**Kick-off: bare frame for a 200 mm FPV racing quadcopter**

Club pilots build their own first-person-view racers and crash them every weekend. They need a quadcopter frame, sold bare, that protects the parts they fit. Plan for 300 a year.

**Size**
- 200 mm between diagonal motors, with four 4-inch (101.6 mm) propellers.
- At least 20 mm between neighbouring propeller discs, and 3 mm from a disc to anything beside it.
- Bare frame within 210 × 200 × 30 mm and under 150 g.

**What the pilot fits**
- Motors of 27.9 mm diameter, 33 g each with propeller. M3 holes on a 16 × 19 mm cross; the M3 × 6 screws supplied must enter by 3 mm. Three 20 AWG leads each.
- A 36 mm flight controller with 8.5 mm pin headers, above a power board. Both are 1.6 mm thick, with M3 holes on a 30.5 mm square.
- Speed controllers, receiver and 5.8 GHz video transmitter. All electronics together weigh 100 g and must be covered.
- A 26 mm wide camera, and a camera mount with six M2.5 screws: two rows 27.2 mm apart, 11.3 mm pitch.
- A 185 g battery, changed between heats, on straps up to 16 × 2 mm. Its 8.3 × 16 mm XT60 plug must pass out of the closed frame.
- A micro-USB plug, 10.6 × 8.5 mm, must reach the controller with the frame closed.

**Loads and use**
- Each motor pulls 7 N.
- The battery stays on in a 30 g landing.
- A 100 N push on the nose, a motor station or the top breaks nothing.
- It lands in wet grass and mud. The frame must not rust or swell, and must not screen the radios inside.
- Pilots open it with one hand tool, some 50 times in its life. Fixings must not shake loose.

## Design

**What the brief comes down to**

Thrust is a small load: 4 × 7 N = 28 N in all. Crashes matter more. The battery at 30 g pulls 0.185 × 294 = 54 N, and knocks reach 100 N. Two things are tight: the width left between the propellers, and the height of the board stack.

Positions below are from the middle of the motor pattern on the underside, with the nose toward −y.

**Room between four discs**

1. **Motors on a 155 mm track.** I assume that the discs can run level with the electronics cover. A square layout puts the motors 141.4 mm apart. With 3 mm clearance that leaves 141.4 − 107.6 = 33.8 mm between left and right discs, too narrow for a long bay that also holds speed controllers and radios. A 170 mm track leaves only 105.4 − 101.6 = 3.8 mm between front and rear discs. At 155 mm the fore-and-aft spacing is 126.4 mm, the discs are 24.8 mm apart, and a 45 mm wide cover end fits. The cover's sides are hollowed, so it stays 4.0 mm from every disc.

2. **Two thick pieces, with the electronics between them.** The stack needs 3 (floor) + 1.6 + 6 (spacer) + 1.6 + 8.5 (headers) + 2 (strap) + 2 (roof) = 24.7 mm. Two 12.7 mm sheets would give 25.4 mm, only 0.7 mm to spare; a third would make 38.1 mm, over the limit. Sheets 0.5 mm thin take away 1 mm, and the roof sags 1.6 mm under a 100 N push, so the height must pass 24.7 + 1 + 1.6 = 27.3 mm. A 12.7 mm body and a 15 mm lid make 27.7 mm. Thin plates on standoffs would be lighter but leave the boards open to grass. Bolted-on arms could be replaced singly, but would add four joints where crashes load the frame most. So one body carries arms, motor cups and bumper, and a lid closes it.

**A material that can hit the ground**

3. **HDPE sheet for both pieces.** Carbon-fibre plate is much stiffer, but it conducts and would screen the radios. Nylon takes up water and swells. HDPE does neither, and it bends before it breaks. Its low stiffness is partly made up by the 12.7 mm depth.

4. **Routing from sheet.** At 300 a year, a mould would tie up tooling and would need thin, ribbed walls instead of these solid sections. A router needs only open pockets, flat floors and round inside corners. The bay, the camera opening and the arm windows have R3.5 or R4 corners, for a 6 mm cutter.

**Arms, cups and bumper**

5. **Arms.** Each has three through windows to save mass. The rear arms are the weaker. At x = 30, the strip behind the windows has about 9.8 mm of full-height material beside the wire channel. Suppose that it carries the whole load alone: bending is 7 N × 47.5 mm = 333 N mm and the section modulus is 9.8 × 12.7² / 6 = 263 mm³, so the stress is 1.3 MPa against a yield of about 25 MPa.

6. **Motor cups.** A 29.5 mm bore leaves 0.8 mm round the bell. The 3 mm floor lets an M3 × 6 screw enter by 3 mm. Four slots at 45° take screw radii from 7.7 to 11.1 mm, so the cross (8 and 9.5 mm) fits either way round. The outside is 33 mm, which leaves a wall of only 1.75 mm.

7. **Bumper.** A 3.2 mm rim runs round the front of a 32 mm wide opening, with 3 mm each side of the camera. Taken as a straight beam fixed over 32 mm, 100 N gives 100 × 32 / 8 = 400 N mm on 12.7 × 3.2² / 6 = 21.7 mm³, or 18 MPa.

8. **Motor leads.** A 7 mm wide pocket opens from each cup into a channel 3.5 mm wide and 7 mm deep. Three wires of about 1.8 mm lie in it one above another. The front channels turn into the bay under the lid's front horns.

**The bay and its roof**

9. **Bay.** It is 112.5 mm long, 40 mm wide at the ends and 46 mm in the middle. Four aluminium M3 × 18 screws from below are posts for both boards, with 6 mm aluminium spacers between them. Nylon ones would swell when wet, and steel ones would add 7 g and take the frame over 150 g. Plain nuts could work loose, so lock nuts hold the boards. With two boards and the 4 mm nut the stack is 16.2 mm, so 1.8 mm of screw shows.

10. **Roof.** It is 2 mm thick at the sides, where the slots and mount holes are, and 3.5 mm along a 21 mm spine under the battery. Headers clear the spine by 3.5 mm. A groove lifts the front strap up to the 2 mm roof level, where headers clear a 2 mm strap by 3.0 mm.

11. **Openings.** The USB opening is 27 mm wide and 15.5 mm high, shared between body and lid. The battery plug's window is 8.8 × 16.6 mm, in a solid corner of the lid. A 3.2 mm gap through the lid's front wall, beside the −x horn, passes the camera's lead. Four strap slots have a 16 mm straight length.

**A lid that comes off often**

12. **Steel threads.** Screws driven straight into HDPE would wear their threads at each opening. Instead, four M3 × 25 countersunk screws run into nylon-insert lock nuts pressed into the body from below. Their tips pass the nuts by 1.8 mm, or by 0.8 mm if both sheets are 0.5 mm thick. The 5.4 mm pocket grips a 5.5 mm nut. A torque of 0.15 N m above the nut's drag clamps with 0.15 / (0.2 × 0.003) = 250 N. The straps lie toward the rear, so the battery adds up to 20 N on each rear screw. The 4.2 mm of HDPE above the nut then sees 270 N / 75 mm² = 3.6 MPa in shear. The nut's face presses on it with 270 N / 13 mm² = 21 MPa, so the HDPE will creep there and the clamp will ease. What is left must be worked out; if too little, larger screws and nuts are needed, since a pocket wide enough for a washer would not grip the nut.

13. **Two pins for side loads.** HDPE creeps, so clamp friction cannot be relied on. Two 3 × 10 mm pins stand 4 mm out of the body. A 100 N push along the lid puts 50 N on each, over 3 × 3.2 mm: 5.2 MPa. Both pins lie at y = 39, so a reversed lid will not seat.

**Bought parts**

- 4 lid screws, DIN 7991 M3 × 25, A2
- 4 lock nuts, DIN 985 M3, A2
- 2 pins, ISO 2338 3 × 10, stainless
- 4 M3 × 18 countersunk screws, 4 M3 × 6 spacers and 4 M3 nylon-insert lock nuts for the boards, all in anodised aluminium

**Making**

- Body: screw holes, nut pockets and edge break from the underside; turn over; all the rest from above.
- Lid: holes, slots and plug window from above; turn over; pin holes, hollow and outline from below.
- The nut pockets and two corners of the plug window are R1.2 and need a 2 mm cutter, with 15 mm of reach for the window.

**Assembly**

1. Press the lock nuts in from below and the pins in from above.
2. Push the board screws up through the floor; add spacers, then their lock nuts.
3. Lay the lid on its pins, horns toward the bumper.
4. Drive the lid screws flush and no further.

The pilot opens the lid with a 2 mm hexagon key, fits motors, leads, boards and straps, closes it, and fits the propellers last. At the boards, a 5.5 mm spanner turns the lock nuts while the key holds the screws.

**Check against the brief**

- Motor diagonal 200 mm: met.
- Disc to disc: met, 24.8 mm (least 20). Disc to frame: met, 4.0 mm (least 3).
- Size: met, 188 × 173 × 27.7 mm (limit 210 × 200 × 30), or 28.7 mm high if both sheets are 0.5 mm thick. The pilot's motor screw heads stand below this.
- Mass: not yet shown. Adding up the pieces gives an estimate of 144 g against 150 g, and sheets 0.5 mm thick would add about 4 g. That is close to the limit, so a frame is to be weighed, and the arm windows enlarged if it is over.
- Motors, boards, camera, camera mount and straps: met, with 0.8, 5 and 3 mm a side round motor, controller and camera, mount holes at 27.2 × 11.3 mm, and 16 × 3 mm slots. If both sheets are 0.5 mm thin, the 11.5 mm under a 2 mm strap falls to 10.5 mm, which still clears the 8.5 mm headers. The power board lies straight on the bay's floor, so its back must be flat. The aluminium spacers and nuts conduct, so both boards must be free of tracks and parts within 3.2 mm of each hole's middle.
- Speed controllers and radios: covered by the lid; their fit in the bay's ends is to be tested.
- USB access: met with the socket on the controller's upper face, which is 5.0 mm above the opening's sill; half the plug is 4.25 mm.
- XT60 plug: 0.25 mm a side across its width and 0.3 mm along its length. The corners are tighter and are to be tested.
- Thrust: met, 1.3 MPa in the arm against about 25 MPa.
- Battery at 30 g: up to 20 N per screw against 250 N of clamp when first tightened; even unclamped, the nut bears only 20 N / 13 mm² = 1.5 MPa; straps and roof to be tested.
- 100 N push: to be tested everywhere. Against a yield of about 25 MPa, the nose works out at 18 MPa, a rear arm at 100 × 47.5 / 263 = 18 MPa, and the roof is estimated at 16 MPa with 1.6 mm of sag. That is less than the headers' clearance, 3.0 mm under the front strap and 3.5 mm under the spine, or 2.0 and 2.5 mm with thin sheets, so the roof should stay off the flight controller. A cup wall can flex onto the bell, 0.8 mm away; that flex must be worked out, and the wall thickened if they touch. The lid's front wall is only 1.2 mm thick beside the two front mount holes, to make room for a nut there. On the −x side the gap for the camera's lead cuts through the wall right beside that thin spot. Unless a sum shows that it bears 100 N, the wall must be thickened forward.
- Rust, swelling and radio: met by the HDPE pieces and the stainless and aluminium parts. The only nylon is in the lock nuts' rings, which are held in metal, so swelling only tightens their grip. The openings are unsealed, so water can reach the boards. That stays open: covers must be added, or the buyer asked to allow coated boards.
- One tool: met, since the 2 mm key alone opens the frame. The 5.5 mm spanner is needed only to fit or change boards.
- Shaking loose: to be tested. Nylon rings lock the lid screws and the board nuts.
- Fifty openings: to be tested. The threads are steel, but the nuts' nylon rings lose grip with use and the nuts may need replacing. ISO 2320 tests them for only five removals, so spares or another lock must be settled before release.
- 300 a year: suits routing; not costed.

design.py (build123d, millimetres) builds the pieces and their assembly, and ends with product, the parts list, where each made piece names the folder of its shop programs. Its other words: bodies: what moves as one, the first standing still; joins: how the copies of a body hold; joints: a tree, each at 0 in the pose drawn; after: joints that move first; holds_by: the pair that keeps a setting, or hand, or load; stops: copies that meet at the end of a range; order: each copy with the way it comes from, and how far; show: about six seconds of the product at work; comes_out: pulls right out; carries: the load of its use; yearly: how many are made in a year; spec: the ratings, loads, sizes and flows of such a product; tools: tool points with their payload.

FILE: design.py
"""Quadcopter frame: a body and a lid, routed from three-layer HDPE sheet.

The frame is sold bare. Its cups, channels, bay and openings take the builder's motors,
leads, boards, camera and battery. The nose points to -y.
"""
from math import acos, atan2, cos, degrees, radians, sin, sqrt, tan

from build123d import *


SHEET = 12.7  # the body's
LID_SHEET = 15  # keeps the strap and a sagging roof off the pin headers, with thin sheets too
HEIGHT = SHEET + LID_SHEET
EDGE_BREAK = 0.3
LEAD_IN = 0.5
CORNER_R = 3.5  # inside corners that the 6 mm cutter leaves
TIGHT_R = 1.2  # inside corners that the 2 mm cutter leaves

# Motor pattern, for 4 inch propellers
DIAGONAL = 200
TRACK = 155
MOTOR_X = TRACK / 2
MOTOR_Y = sqrt(DIAGONAL**2 - TRACK**2) / 2

# Motor cups, for 2204 to 2206 outrunners with a 27.9 bell and M3 holes on a 16 x 19 cross
CUP_D = 33
CUP_BORE = 29.5
FLOOR = 3  # an M3 x 6 screw enters the motor by 3
CLIP_HOLE_D = 8.5
MOTOR_SLOT_W = 3.2
MOTOR_SLOT_L = 6.6
MOTOR_SLOT_R = 9.4  # from the motor's axis to the slot's middle
MOTOR_SLOT_ANGLE = 45
MOTOR_SLOT_COUNT = 4

# Body outline
WAIST_W = 53.6  # the lid is flush with the body here
TAIL_Y = 67.5
TAIL_R = 330
TAIL_BLEND_R = 20
FRONT_R = 40
FRONT_ANGLE = 238.5  # where the front edge leaves the cup
NOSE_Y = -93.3
NOSE_ANGLE = 45
NOSE_R = 4

# Opening behind the bumper, with room for a 26 mm cased camera
BUMPER_RIM = 3.2
CAMERA_W = 32
CAMERA_BACK_Y = -58

# Arm windows from the root outward: corners and corner radius
ARM_WINDOWS = [
    ([(26.7, 37), (41.5, 36.8), (33.8, 56), (26.7, 55)], 3.5),
    ([(43.6, 39.6), (51.8, 44.8), (46.6, 57.4), (35.8, 56.4)], 4),
    ([(53.2, 45.7), (63.3, 49.6), (59.5, 58), (48.9, 57.2)], 4),
]

# Ways for the motor leads: three 20 AWG wires, one above another
LEAD_POCKET_W = 7
LEAD_POCKET_X = 55.3
LEAD_POCKET_R = 2
CHANNEL_W = 3.5
CHANNEL_DEPTH = 7
CHANNEL_BEND_X = 37.5
CHANNEL_ANGLE = 13
CHANNEL_BEND_R = 8
CHANNEL_TURN_X = 22  # the front channels turn in under the lid's horns here
CHANNEL_END_X = 15

# Electronics bay, half in the body and half in the lid
BAY_FRONT_Y = -50.5
BAY_REAR_Y = 62
BAY_END_W = 40
BAY_MIDDLE_W = 46
BOARD_PITCH = 30.5  # 36 mm flight controller, M3 on a 30.5 square
SPACER_H = 6  # between the power board on the floor and the controller, whose 8.5 pin headers clear the strap
HEX_AF = 5.5  # spacers and M3 nuts
NUT_H = 2.4
USB_NOTCH_DEPTH = 5.5  # the body's share of the opening, for a micro-USB plug of 10.6 x 8.5

# Screws: M3, countersunk heads to DIN 7991
SCREW_X = 25.6
SCREW_Y = 31.5
THREAD_D = 3
THREAD_PITCH = 0.5
CLEARANCE_D = 3.4
HEAD_D = 6
HEAD_LAND = 0.2
SINK_D = HEAD_D + 2 * HEAD_LAND  # 90 degrees; the head lies flush
KEY_AF = 2
KEY_DEPTH = 1.5
LID_SCREW_L = 25  # its tip passes the lock nut's ring by three pitches
FLOOR_SCREW_L = 18  # a post for two 1.6 boards, the spacer and the lock nut

# DIN 985 M3 lock nuts for the lid screws, pressed into the body from below
LOCK_NUT_H = 4
LOCK_NUT_CORNERS = 6.01  # across the corners
LOCK_NUT_COLLAR_D = 5.2
LOCK_NUT_COLLAR_R = 0.5
NUT_POCKET_AF = 5.4  # grips the nut, so that it neither turns nor drops out
NUT_POCKET_DEPTH = 8.5
NUT_POCKET_MOUTH_D = 6.8

# Two ISO 2338 pins behind the rear screws locate the lid, one way round only, and take its side loads
PIN_D = 3
PIN_L = 10
PIN_X = 23.5
PIN_Y = 39
PIN_SEAT_D = 2.9  # press fit in the body
PIN_HOLE_D = 3.2  # slip fit in the lid
PIN_HOLE_DEPTH = 6  # in each piece

# Lid
ROOF = 2  # along both sides, at the slots and holes
SPINE_T = 3.5  # the roof is thicker down its middle, under the battery
SPINE_W = 21
LID_END_W = 45
LID_REAR_Y = 65.5
LID_REAR_R = 4.5
LOBE_R = 6
LOBE_BLEND_R = 20
PROP_RELIEF_R = 35  # hollows that keep the lid 4 mm clear of the propeller tips
HORN_Y = -57.8
HORN_OUTER_R = 3.5
HORN_INNER_R = 1.3
RECESS_W = 33.4
RECESS_Y = -53
RECESS_R = 3.2
STRAP_SLOT_W = 3
STRAP_SLOT_L = 19
STRAP_SLOT_X = 17.8
STRAP_SLOT_YS = (0, 29)
MOUNT_HOLE_D = 2.8  # for the camera mount
MOUNT_HOLE_X = 13.6
MOUNT_HOLE_Y = -37.5
MOUNT_HOLE_PITCH = 11.3
MOUNT_RELIEF_D = 6  # room in the front wall for an ISO 4032 M2.5 nut or a screw head
PLUG_W = 8.8  # the battery lead's XT60 plug, up to 8.3 x 16, passes through
PLUG_L = 16.6
PLUG_AT = (-13.5, 53.3)
PLUG_KEYED_R = 3.5
PLUG_COLLAR = 2.5  # wall round the window inside the lid
USB_W = 27  # opening in the -x wall for the controller's micro-USB plug
USB_H = 10
LEAD_GAP_W = 3.2  # beside the horn at -x, for the camera's lead

QUARTERS = ((1, 1), (-1, 1), (-1, -1), (1, -1))
MOTORS = [(sx * MOTOR_X, sy * MOTOR_Y) for sx, sy in QUARTERS]
LID_SCREWS = [(sx * SCREW_X, sy * SCREW_Y) for sx, sy in QUARTERS]
BOARD_POSTS = [(sx * BOARD_PITCH / 2, sy * BOARD_PITCH / 2) for sx, sy in QUARTERS]
STRAP_SLOTS = [(sx * STRAP_SLOT_X, y) for sx in (1, -1) for y in STRAP_SLOT_YS]
MOUNT_HOLES = [(sx * MOUNT_HOLE_X, MOUNT_HOLE_Y + sx * k * MOUNT_HOLE_PITCH) for sx in (1, -1) for k in (-1, 0, 1)]
FRONT_MOUNT_HOLES = [(sx * MOUNT_HOLE_X, MOUNT_HOLE_Y - MOUNT_HOLE_PITCH) for sx in (1, -1)]
PINS = [(sx * PIN_X, PIN_Y) for sx in (1, -1)]


def polar(centre, radius, angle):
    return Vector(centre) + Vector(cos(radians(angle)), sin(radians(angle))) * radius


def toward(start, goal, distance):
    return Vector(start) + (Vector(goal) - Vector(start)).normalized() * distance


def apex(a, from_a, b, from_b):
    """The point at the given distances from a and b, on the left of the way from a to b."""
    way = Vector(b) - Vector(a)
    opening = acos((from_a**2 + way.length**2 - from_b**2) / (2 * from_a * way.length))
    return polar(a, from_a, degrees(atan2(way.Y, way.X) + opening))


def flipped(point):
    """The same place at the other end of the frame."""
    return Vector(point.X, -point.Y)


def corners_at(sketch, *points):
    """The sketch's corners nearest to the points, on both sides of the centre line."""
    places = [Vector(side * Vector(p).X, Vector(p).Y) for p in points for side in (1, -1)]
    return [sketch.vertices().sort_by_distance(place)[0] for place in places]


def bumper_lines():
    """Where the front edge's arc meets the bumper's flank, and where the flank meets the nose."""
    centre = polar((MOTOR_X, -MOTOR_Y), CUP_D / 2 + FRONT_R, FRONT_ANGLE)
    shoulder = polar(centre, FRONT_R, 90 + NOSE_ANGLE)
    return shoulder, Vector(shoulder.X - (shoulder.Y - NOSE_Y) / tan(radians(NOSE_ANGLE)), NOSE_Y)


def body_outline():
    cup_r, rear_motor = CUP_D / 2, Vector(MOTOR_X, MOTOR_Y)
    shoulder, nose = bumper_lines()
    front_start = polar(flipped(rear_motor), cup_r, FRONT_ANGLE)
    hollow = MOTOR_X - WAIST_W / 2
    waist_r = (hollow**2 + MOTOR_Y**2 - cup_r**2) / (2 * (hollow + cup_r))  # one arc that touches both cups
    waist_end = toward(rear_motor, (WAIST_W / 2 + waist_r, 0), cup_r)
    tail_centre = Vector(0, TAIL_Y + TAIL_R)
    blend_centre = apex(rear_motor, cup_r + TAIL_BLEND_R, tail_centre, TAIL_R - TAIL_BLEND_R)
    blend_start, blend_end = toward(rear_motor, blend_centre, cup_r), toward(tail_centre, blend_centre, TAIL_R)
    with BuildSketch() as plan:
        with BuildLine():
            Line(nose, shoulder)
            RadiusArc(shoulder, front_start, FRONT_R)
            ThreePointArc(front_start, (MOTOR_X + cup_r, -MOTOR_Y), flipped(waist_end))
            ThreePointArc(flipped(waist_end), (WAIST_W / 2, 0), waist_end)
            ThreePointArc(waist_end, (MOTOR_X + cup_r, MOTOR_Y), blend_start)
            RadiusArc(blend_start, blend_end, TAIL_BLEND_R)
            mirror(about=Plane.YZ)
            RadiusArc(blend_end, (-blend_end.X, blend_end.Y), TAIL_R)
            Line((-nose.X, NOSE_Y), nose)
        make_face()
        fillet(corners_at(plan, nose), NOSE_R)
    return plan.sketch


def camera_opening():
    _, nose = bumper_lines()
    front = Vector(nose.X - BUMPER_RIM * tan(radians(NOSE_ANGLE / 2)), NOSE_Y + BUMPER_RIM)
    side_y = front.Y + (CAMERA_W / 2 - front.X) * tan(radians(NOSE_ANGLE))
    half = [(front.X, front.Y), (CAMERA_W / 2, side_y), (CAMERA_W / 2, CAMERA_BACK_Y)]
    with BuildSketch() as plan:
        Polygon(*half, *[(-x, y) for x, y in reversed(half)], align=None)
        fillet(plan.vertices(), CORNER_R)
    return plan.sketch


def arm_windows():
    with BuildSketch() as plan:
        for corners, radius in ARM_WINDOWS:
            with BuildLine():
                FilletPolyline(*corners, radius=radius, close=True)
            make_face()
        mirror(about=Plane.YZ)
        mirror(about=Plane.XZ)
    return plan.sketch


def motor_slots():
    """The screw slots of one motor, about its axis."""
    with BuildSketch() as plan:
        with PolarLocations(MOTOR_SLOT_R, MOTOR_SLOT_COUNT, MOTOR_SLOT_ANGLE):
            SlotOverall(MOTOR_SLOT_L, MOTOR_SLOT_W)
    return plan.sketch


def lead_pockets():
    length = MOTOR_X - LEAD_POCKET_X - CUP_BORE / 2 + 2 * LEAD_POCKET_R
    with BuildSketch() as plan:
        with GridLocations(2 * LEAD_POCKET_X + length, 2 * MOTOR_Y, 2, 2):
            RectangleRounded(length, LEAD_POCKET_W, LEAD_POCKET_R)
    return plan.sketch


def channels():
    slope = tan(radians(CHANNEL_ANGLE))
    start, bend = Vector(LEAD_POCKET_X + CHANNEL_W, MOTOR_Y), Vector(CHANNEL_BEND_X, MOTOR_Y)
    turn, end = (Vector(x, MOTOR_Y - (CHANNEL_BEND_X - x) * slope) for x in (CHANNEL_TURN_X, CHANNEL_END_X))
    rear = [start, bend, end]
    front = [flipped(start), flipped(bend), flipped(turn), Vector(CHANNEL_END_X, BAY_FRONT_Y + CHANNEL_W)]
    with BuildSketch() as plan:
        for route in (rear, front):
            with BuildLine():
                FilletPolyline(*route, radius=CHANNEL_BEND_R)
                offset(amount=CHANNEL_W / 2, side=Side.BOTH)
            make_face()
        mirror(about=Plane.YZ)
    return plan.sketch


def bay_outline():
    """One pocket, wider between the four screw lobes"""
    end_x, middle_x = BAY_END_W / 2, BAY_MIDDLE_W / 2
    lobe_r = SCREW_X - end_x
    step = Vector(middle_x, SCREW_Y - sqrt(lobe_r**2 - (SCREW_X - middle_x) ** 2))
    with BuildSketch() as plan:
        with BuildLine():
            Line((end_x, BAY_FRONT_Y), (end_x, -SCREW_Y))
            RadiusArc((end_x, -SCREW_Y), flipped(step), lobe_r)
            Line(flipped(step), step)
            RadiusArc(step, (end_x, SCREW_Y), lobe_r)
            Line((end_x, SCREW_Y), (end_x, BAY_REAR_Y))
            mirror(about=Plane.YZ)
            for y in (BAY_FRONT_Y, BAY_REAR_Y):
                Line((-end_x, y), (end_x, y))
        make_face()
        fillet(corners_at(plan, (end_x, BAY_FRONT_Y), flipped(step), step, (end_x, BAY_REAR_Y)), CORNER_R)
    return plan.sketch


def lid_outline():
    screw, waist_x, end_x = Vector(SCREW_X, SCREW_Y), WAIST_W / 2, LID_END_W / 2
    waist_y = SCREW_Y - sqrt((LOBE_R + LOBE_BLEND_R) ** 2 - (waist_x + LOBE_BLEND_R - SCREW_X) ** 2)
    end_y = SCREW_Y + sqrt((LOBE_R + PROP_RELIEF_R) ** 2 - (end_x + PROP_RELIEF_R - SCREW_X) ** 2)
    lobe_start = toward(screw, (waist_x + LOBE_BLEND_R, waist_y), LOBE_R)
    relief_centre = Vector(end_x + PROP_RELIEF_R, end_y)
    lobe_end = toward(screw, relief_centre, LOBE_R)
    horn = Vector(relief_centre.X - sqrt(PROP_RELIEF_R**2 - (end_y + HORN_Y) ** 2), HORN_Y)
    with BuildSketch() as plan:
        with BuildLine():
            Polyline((RECESS_W / 2, RECESS_Y), (RECESS_W / 2, HORN_Y), horn)
            RadiusArc(horn, flipped(lobe_end), PROP_RELIEF_R)
            RadiusArc(flipped(lobe_end), flipped(lobe_start), -LOBE_R)
            RadiusArc(flipped(lobe_start), (waist_x, -waist_y), LOBE_BLEND_R)
            Line((waist_x, -waist_y), (waist_x, waist_y))
            RadiusArc((waist_x, waist_y), lobe_start, LOBE_BLEND_R)
            RadiusArc(lobe_start, lobe_end, -LOBE_R)
            RadiusArc(lobe_end, (end_x, end_y), PROP_RELIEF_R)
            Line((end_x, end_y), (end_x, LID_REAR_Y))
            mirror(about=Plane.YZ)
            Line((-end_x, LID_REAR_Y), (end_x, LID_REAR_Y))
            Line((-RECESS_W / 2, RECESS_Y), (RECESS_W / 2, RECESS_Y))
        make_face()
        fillet(corners_at(plan, (end_x, LID_REAR_Y)), LID_REAR_R)
        fillet(corners_at(plan, horn), HORN_OUTER_R)
        fillet(corners_at(plan, (RECESS_W / 2, HORN_Y)), HORN_INNER_R)
        fillet(corners_at(plan, (RECESS_W / 2, RECESS_Y)), RECESS_R)
    return plan.sketch


def plug_window():
    with BuildSketch() as plan:
        with Locations(PLUG_AT):
            Rectangle(PLUG_W, PLUG_L)
        fillet(plan.vertices().group_by(Axis.Y)[-1], TIGHT_R)
        fillet(plan.vertices().group_by(Axis.Y)[0], PLUG_KEYED_R)
    return plan.sketch


def lid_hollow():
    """The bay's upper half, less the collar round the battery lead's window"""
    collar = Vector(PLUG_AT) + Vector(PLUG_W / 2 + PLUG_COLLAR, -PLUG_L / 2 - PLUG_COLLAR)
    with BuildSketch() as plan:
        add(bay_outline())
        with Locations(collar):
            Rectangle(BAY_END_W, BAY_END_W, align=(Align.MAX, Align.MIN), mode=Mode.SUBTRACT)
        corners = (collar, (collar.X, BAY_REAR_Y), (-BAY_END_W / 2, collar.Y))
        fillet([plan.vertices().sort_by_distance(corner)[0] for corner in corners], CORNER_R)
    return plan.sketch


def roof_lanes():
    """The hollow's deeper part on each side of the spine"""
    with BuildSketch() as plan:
        add(lid_hollow())
        Rectangle(SPINE_W, 2 * LID_REAR_Y, mode=Mode.SUBTRACT)
        fillet(plan.vertices().filter_by_position(Axis.X, -SPINE_W / 2 - EDGE_BREAK, SPINE_W / 2 + EDGE_BREAK), CORNER_R)
    return plan.sketch


def strap_groove():
    """Takes the front strap through the spine, clear of the flight controller"""
    with BuildSketch() as plan:
        with Locations((0, STRAP_SLOT_YS[0])):
            RectangleRounded(SPINE_W + 2 * CORNER_R, STRAP_SLOT_L, CORNER_R)
    return plan.sketch


def lead_gap():
    with BuildSketch() as plan:
        with Locations(((LEAD_GAP_W - RECESS_W) / 2, RECESS_Y)):
            SlotCenterToCenter(2 * (RECESS_Y - HORN_Y), LEAD_GAP_W, rotation=90)
    return plan.sketch


def usb_opening():
    with BuildSketch() as plan:
        with Locations((-(WAIST_W + BAY_MIDDLE_W) / 4, 0)):
            RectangleRounded(WAIST_W - BAY_MIDDLE_W + 2 * CORNER_R, USB_W, CORNER_R)
    return plan.sketch


def nut_pocket():
    """The seat of one lock nut, about its axis"""
    with BuildSketch() as plan:
        RegularPolygon(NUT_POCKET_AF / 2, 6, major_radius=False)
        fillet(plan.vertices(), TIGHT_R)
    return plan.sketch


def from_below(points):
    """Places on the underside that face downward."""
    return [Location((x, y, 0), (180, 0, 0)) for x, y in points]


def make_body():
    top, floor, slots, pocket = Plane.XY.offset(SHEET), Plane.XY.offset(FLOOR), motor_slots(), nut_pocket()
    with BuildPart() as body:
        extrude(body_outline(), amount=SHEET)
        chamfer(body.edges().filter_by(Plane.XY), EDGE_BREAK)
        # Motor cups, with a lead-in for the bell
        with Locations(top), Locations(*MOTORS):
            Hole(CUP_BORE / 2, SHEET - FLOOR)
        chamfer([rim.edge() for rim in body.faces().sort_by(Axis.Z)[-1].inner_wires()], EDGE_BREAK)
        # Lead pockets, bay and wire channels
        with BuildSketch(floor):
            add(lead_pockets())
            add(bay_outline())
        extrude(amount=SHEET, mode=Mode.SUBTRACT)
        with BuildSketch(top):
            add(channels())
        extrude(amount=-CHANNEL_DEPTH, mode=Mode.SUBTRACT)
        # Lower part of the USB opening
        with BuildSketch(top):
            add(usb_opening())
        extrude(amount=-USB_NOTCH_DEPTH, mode=Mode.SUBTRACT)
        # Windows, and the motors' screw slots and clip holes
        with BuildSketch():
            add(arm_windows())
            add(camera_opening())
            with Locations(*MOTORS):
                Circle(CLIP_HOLE_D / 2)
                add(slots)
        extrude(amount=SHEET, mode=Mode.SUBTRACT)
        # Holes for the lid screws and seats for the locating pins, each with a lead-in
        with Locations(top):
            with Locations(*LID_SCREWS):
                CounterSinkHole(CLEARANCE_D / 2, CLEARANCE_D / 2 + LEAD_IN, counter_sink_angle=90)
            with Locations(*PINS):
                CounterSinkHole(PIN_SEAT_D / 2, PIN_SEAT_D / 2 + EDGE_BREAK, PIN_HOLE_DEPTH, counter_sink_angle=90)
        # Pockets for the lock nuts, with a lead-in
        with BuildSketch():
            with Locations(*LID_SCREWS):
                add(pocket)
        extrude(amount=NUT_POCKET_DEPTH, mode=Mode.SUBTRACT)
        with Locations(*from_below(LID_SCREWS)):
            CounterSinkHole(CLEARANCE_D / 2, NUT_POCKET_MOUTH_D / 2, NUT_POCKET_DEPTH, counter_sink_angle=90)
        # Holes for the board posts, countersunk from below
        with Locations(*from_below(BOARD_POSTS)):
            CounterSinkHole(CLEARANCE_D / 2, SINK_D / 2, counter_sink_angle=90)
    return body.part


def make_lid():
    with BuildPart() as lid:
        extrude(lid_outline(), amount=LID_SHEET)
        chamfer(lid.edges().group_by(Axis.Z)[-1], EDGE_BREAK)
        # Hollow underside, deeper beside the spine, over the strap, and for the camera's lead and front nuts
        extrude(lid_hollow(), amount=LID_SHEET - SPINE_T, mode=Mode.SUBTRACT)
        with BuildSketch():
            add(roof_lanes())
            add(strap_groove())
            add(lead_gap())
            with Locations(*FRONT_MOUNT_HOLES):
                Circle(MOUNT_RELIEF_D / 2)
        extrude(amount=LID_SHEET - ROOF, mode=Mode.SUBTRACT)
        # USB opening
        extrude(usb_opening(), amount=USB_H, mode=Mode.SUBTRACT)
        # Battery plug window and strap slots
        with BuildSketch():
            add(plug_window())
            with Locations(*STRAP_SLOTS):
                SlotOverall(STRAP_SLOT_L, STRAP_SLOT_W, rotation=90)
        extrude(amount=LID_SHEET, mode=Mode.SUBTRACT)
        with Locations(Plane.XY.offset(LID_SHEET)):
            with Locations(*MOUNT_HOLES):
                Hole(MOUNT_HOLE_D / 2, 2 * ROOF)
            with Locations(*LID_SCREWS):
                CounterSinkHole(CLEARANCE_D / 2, SINK_D / 2, counter_sink_angle=90)
        # Blind holes for the locating pins, with a lead-in
        with Locations(*from_below(PINS)):
            CounterSinkHole(PIN_HOLE_D / 2, PIN_HOLE_D / 2 + LEAD_IN, PIN_HOLE_DEPTH, counter_sink_angle=90)
    return lid.part


def countersunk_screw(length):
    """DIN 7991 M3; the origin is the middle of the head's top."""
    r, head_r = THREAD_D / 2, HEAD_D / 2
    with BuildPart() as screw:
        with BuildSketch(Plane.XZ):
            Polygon((0, 0), (0, -length), (r, -length), (r, r - SINK_D / 2), (head_r, -HEAD_LAND), (head_r, 0), align=None)
        revolve(axis=Axis.Z)
        chamfer(screw.edges().sort_by(Axis.Z)[0], EDGE_BREAK)
        with BuildSketch():
            RegularPolygon(KEY_AF / 2, 6, major_radius=False)
        extrude(amount=-KEY_DEPTH, mode=Mode.SUBTRACT)
    return screw.part


def make_lid_screw():
    return countersunk_screw(LID_SCREW_L)


def make_floor_screw():
    return countersunk_screw(FLOOR_SCREW_L)


def tapped_hexagon(height):
    with BuildPart() as hexagon:
        with BuildSketch():
            RegularPolygon(HEX_AF / 2, 6, major_radius=False)
            Circle(THREAD_D / 2, mode=Mode.SUBTRACT)
        extrude(amount=height)
        chamfer(hexagon.edges().filter_by(GeomType.CIRCLE), EDGE_BREAK)
    return hexagon.part


def make_spacer():
    return tapped_hexagon(SPACER_H)


def make_board_nut():
    """A lock nut, drawn as a plain hexagon; its nylon ring lies above NUT_H."""
    return tapped_hexagon(LOCK_NUT_H)


def make_lock_nut():
    """DIN 985 M3; it bears on z = 0, and its nylon ring lies in the collar."""
    with BuildPart() as nut:
        Cylinder(LOCK_NUT_CORNERS / 2, NUT_H, align=(Align.CENTER, Align.CENTER, Align.MIN))
        chamfer(nut.edges().filter_by(GeomType.CIRCLE), EDGE_BREAK)
        with BuildSketch():
            RegularPolygon(HEX_AF / 2, 6, major_radius=False)
        extrude(amount=NUT_H, mode=Mode.INTERSECT)
        with BuildSketch(Plane.XY.offset(NUT_H)):
            Circle(LOCK_NUT_COLLAR_D / 2)
        extrude(amount=LOCK_NUT_H - NUT_H)
        fillet(nut.edges().sort_by(Axis.Z)[-1], LOCK_NUT_COLLAR_R)
        with Locations(*from_below([(0, 0)])):
            CounterSinkHole(THREAD_D / 2, THREAD_D / 2 + EDGE_BREAK, counter_sink_angle=90)
    return nut.part


def make_locating_pin():
    with BuildPart() as pin:
        Cylinder(PIN_D / 2, PIN_L, align=(Align.CENTER, Align.CENTER, Align.MIN))
        chamfer(pin.edges().filter_by(GeomType.CIRCLE), EDGE_BREAK)
    return pin.part


def thread(male, start, end):
    return {"male": male, "d": THREAD_D, "pitch": THREAD_PITCH, "from": [0, 0, start], "to": [0, 0, end]}


def four(name):
    return [f"{name}-{k}" for k in range(1, 5)]


BOTH_PINS = ["Locating pin-1", "Locating pin-2"]
BLUE = "#2b7bd6 plastic"
LIFT = 40  # the lid is lifted off with its screws in their holes
UNSCREW = 12 * 360  # frees a lid screw from its nut
WITHDRAW = UNSCREW + LIFT / THREAD_PITCH * 360  # once free, the screws rise with the lid and don't turn
MOTOR_THRUST = 7  # newtons: a 2205 with a 4 inch propeller on four cells
KNOCK = 100  # newtons: a hand's full push, or the flying mass at 20 g
LANDING = 30 * 9.81  # m/s2

BATTERY_KG = 0.185  # four cells, 1500 mAh
MOTOR_KG = 0.033  # with its propeller
ELECTRONICS_KG = 0.1

if __name__ == "__main__":
    lid_screw, floor_screw, spacer, board_nut = make_lid_screw(), make_floor_screw(), make_spacer(), make_board_nut()
    lock_nut, locating_pin = make_lock_nut(), make_locating_pin()
    assembly = Compound(children=[
        Location((0, 0, 0)) * make_body(),  # Body-1
        Location((0, 0, SHEET)) * make_lid(),  # Lid-1
        *[Location((x, y, HEIGHT)) * lid_screw for x, y in LID_SCREWS],  # Lid screw
        *[Location((x, y, NUT_POCKET_DEPTH), (180, 0, 0)) * lock_nut for x, y in LID_SCREWS],  # Lock nut
        *[Location((x, y, SHEET - PIN_HOLE_DEPTH)) * locating_pin for x, y in PINS],  # Locating pin
        *[place * floor_screw for place in from_below(BOARD_POSTS)],  # Floor screw
        *[Location((x, y, FLOOR)) * spacer for x, y in BOARD_POSTS],  # Spacer
        *[Location((x, y, FLOOR + SPACER_H)) * board_nut for x, y in BOARD_POSTS],  # Board nut
    ])

product = {
    "name": "FPV quadcopter frame",
    "yearly": 300,
    "pieces": {
        "Body": {"folder": "body", "material": "HDPE", "finish": BLUE},
        "Lid": {"folder": "lid", "material": "HDPE", "finish": BLUE},
        # Tightened until the head is flush: 0.15 N m over the lock nut's own drag, since HDPE creeps under more
        "Lid screw": {"bought": "DIN 7991 M3x25 A2 countersunk socket screw", "material": "stainless steel 304",
                      "finish": "stainless steel", "threads": [thread(True, (THREAD_D - SINK_D) / 2, -LID_SCREW_L)]},
        "Lock nut": {"bought": "DIN 985 M3 A2 nylon-insert lock nut", "material": "stainless steel 304",
                     "finish": "stainless steel", "threads": [thread(False, 0, NUT_H)]},
        "Locating pin": {"bought": f"ISO2338 {PIN_D}x{PIN_L}", "material": "stainless steel 303", "finish": "stainless steel"},
        "Floor screw": {"bought": "DIN 7991 M3x18 anodised aluminium countersunk socket screw", "material": "aluminium 7075",
                        "finish": "aluminium", "threads": [thread(True, (THREAD_D - SINK_D) / 2, -FLOOR_SCREW_L)]},
        # The builder's power board goes under the spacers and the flight controller under the nuts
        "Spacer": {"bought": "M3 x 6 anodised aluminium hexagon spacer, tapped through", "material": "aluminium 6061", "finish": "aluminium",
                   "threads": [thread(False, 0, SPACER_H)]},
        "Board nut": {"bought": "M3 anodised aluminium nylon-insert lock nut", "material": "aluminium 7075",
                      "finish": "aluminium", "threads": [thread(False, NUT_H, 0)]},
    },
    "bodies": {"frame": ["Body-1"], "lid": ["Lid-1"], **{f"screw {k}": [f"Lid screw-{k}"] for k in range(1, 5)}},
    "joins": [[copy, "Body-1", "press"] for copy in four("Lock nut") + BOTH_PINS],
    # The four rotor axes at MOTORS come with the builder's motors; what moves on the frame itself is its lid.
    "joints": [
        # Shut, the lid is clamped by its four screws; freed, it slides off its two pins and is held by hand
        {"name": "lid", "type": "slide", "on": "frame", "moves": "lid", "at": [0, 0, SHEET], "axis": [0, 0, 1],
         "range": [0, LIFT], "comes_out": True, "holds_by": "hand", "after": {f"screw {k}": WITHDRAW for k in range(1, 5)}},
        *[{"name": f"screw {k}", "type": "screw", "on": "frame", "moves": f"screw {k}", "at": [x, y, HEIGHT],
           "axis": [0, 0, 1], "pitch": THREAD_PITCH, "range": [0, WITHDRAW], "comes_out": True}
          for k, (x, y) in enumerate(LID_SCREWS, 1)],
    ],
    "stops": [{"joint": "lid", "at": 0, "between": ["Lid-1", "Body-1"]}],
    "order": [
        {"put": ["Body-1"]},
        {"put": four("Lock nut"), "from": [0, 0, -1], "travel": 15},
        {"put": BOTH_PINS, "from": [0, 0, 1], "travel": 15},
        {"put": four("Floor screw"), "from": [0, 0, -1], "travel": 20},
        {"put": four("Spacer"), "from": [0, 0, 1], "travel": 20},
        {"put": four("Board nut"), "from": [0, 0, 1], "travel": 15},
        {"put": ["Lid-1"], "from": [0, 0, 1], "travel": 20},
        {"put": four("Lid screw"), "from": [0, 0, 1], "travel": 30},
    ],
    "show": [
        {"move": {f"screw {k}": UNSCREW for k in range(1, 5)}, "seconds": 1.5},
        {"move": {"lid": LIFT, **{f"screw {k}": WITHDRAW for k in range(1, 5)}}, "seconds": 1.5},
        {"move": {"lid": 0, **{f"screw {k}": UNSCREW for k in range(1, 5)}}, "seconds": 1.5},
        {"move": {f"screw {k}": 0 for k in range(1, 5)}, "seconds": 1.5},
    ],
    # The frame has no tool point; these are the places where it carries its load
    "tools": [
        {"on": "Lid-1", "at": [0, sum(STRAP_SLOT_YS) / 2, HEIGHT], "payload_kg": BATTERY_KG},
        {"on": "Body-1", "at": [0, 0, FLOOR], "payload_kg": ELECTRONICS_KG + len(MOTORS) * MOTOR_KG},
    ],
    "carries": [{"on": ["Lid-1"], "newtons": round(BATTERY_KG * LANDING)}],  # the battery in a hard landing
    "spec": {
        "size": [TRACK + CUP_D, MOTOR_Y + CUP_D / 2 - NOSE_Y, HEIGHT],
        "grams": 144,
        "mates": [["Body-1", f"holes {BOARD_PITCH}"]],
        "loads": [
            *[{"on": "Body-1", "newtons": MOTOR_THRUST, "way": [0, 0, 1], "at": [x, y, FLOOR]} for x, y in MOTORS],
            {"on": "Body-1", "newtons": KNOCK, "way": [0, 1, 0], "at": [0, NOSE_Y, SHEET / 2]},  # on the bumper
            {"on": "Body-1", "newtons": KNOCK, "way": [-1, 0, 0], "at": [MOTOR_X + CUP_D / 2, MOTOR_Y, SHEET / 2]},  # on a cup
            {"on": "Lid-1", "newtons": KNOCK, "way": [0, 1, 0], "at": [0, RECESS_Y, SHEET + LID_SHEET / 2]},  # behind the camera
            {"on": "Lid-1", "newtons": KNOCK, "way": [0, 0, -1], "at": [0, 0, HEIGHT]},  # on the roof
        ],
    },
}
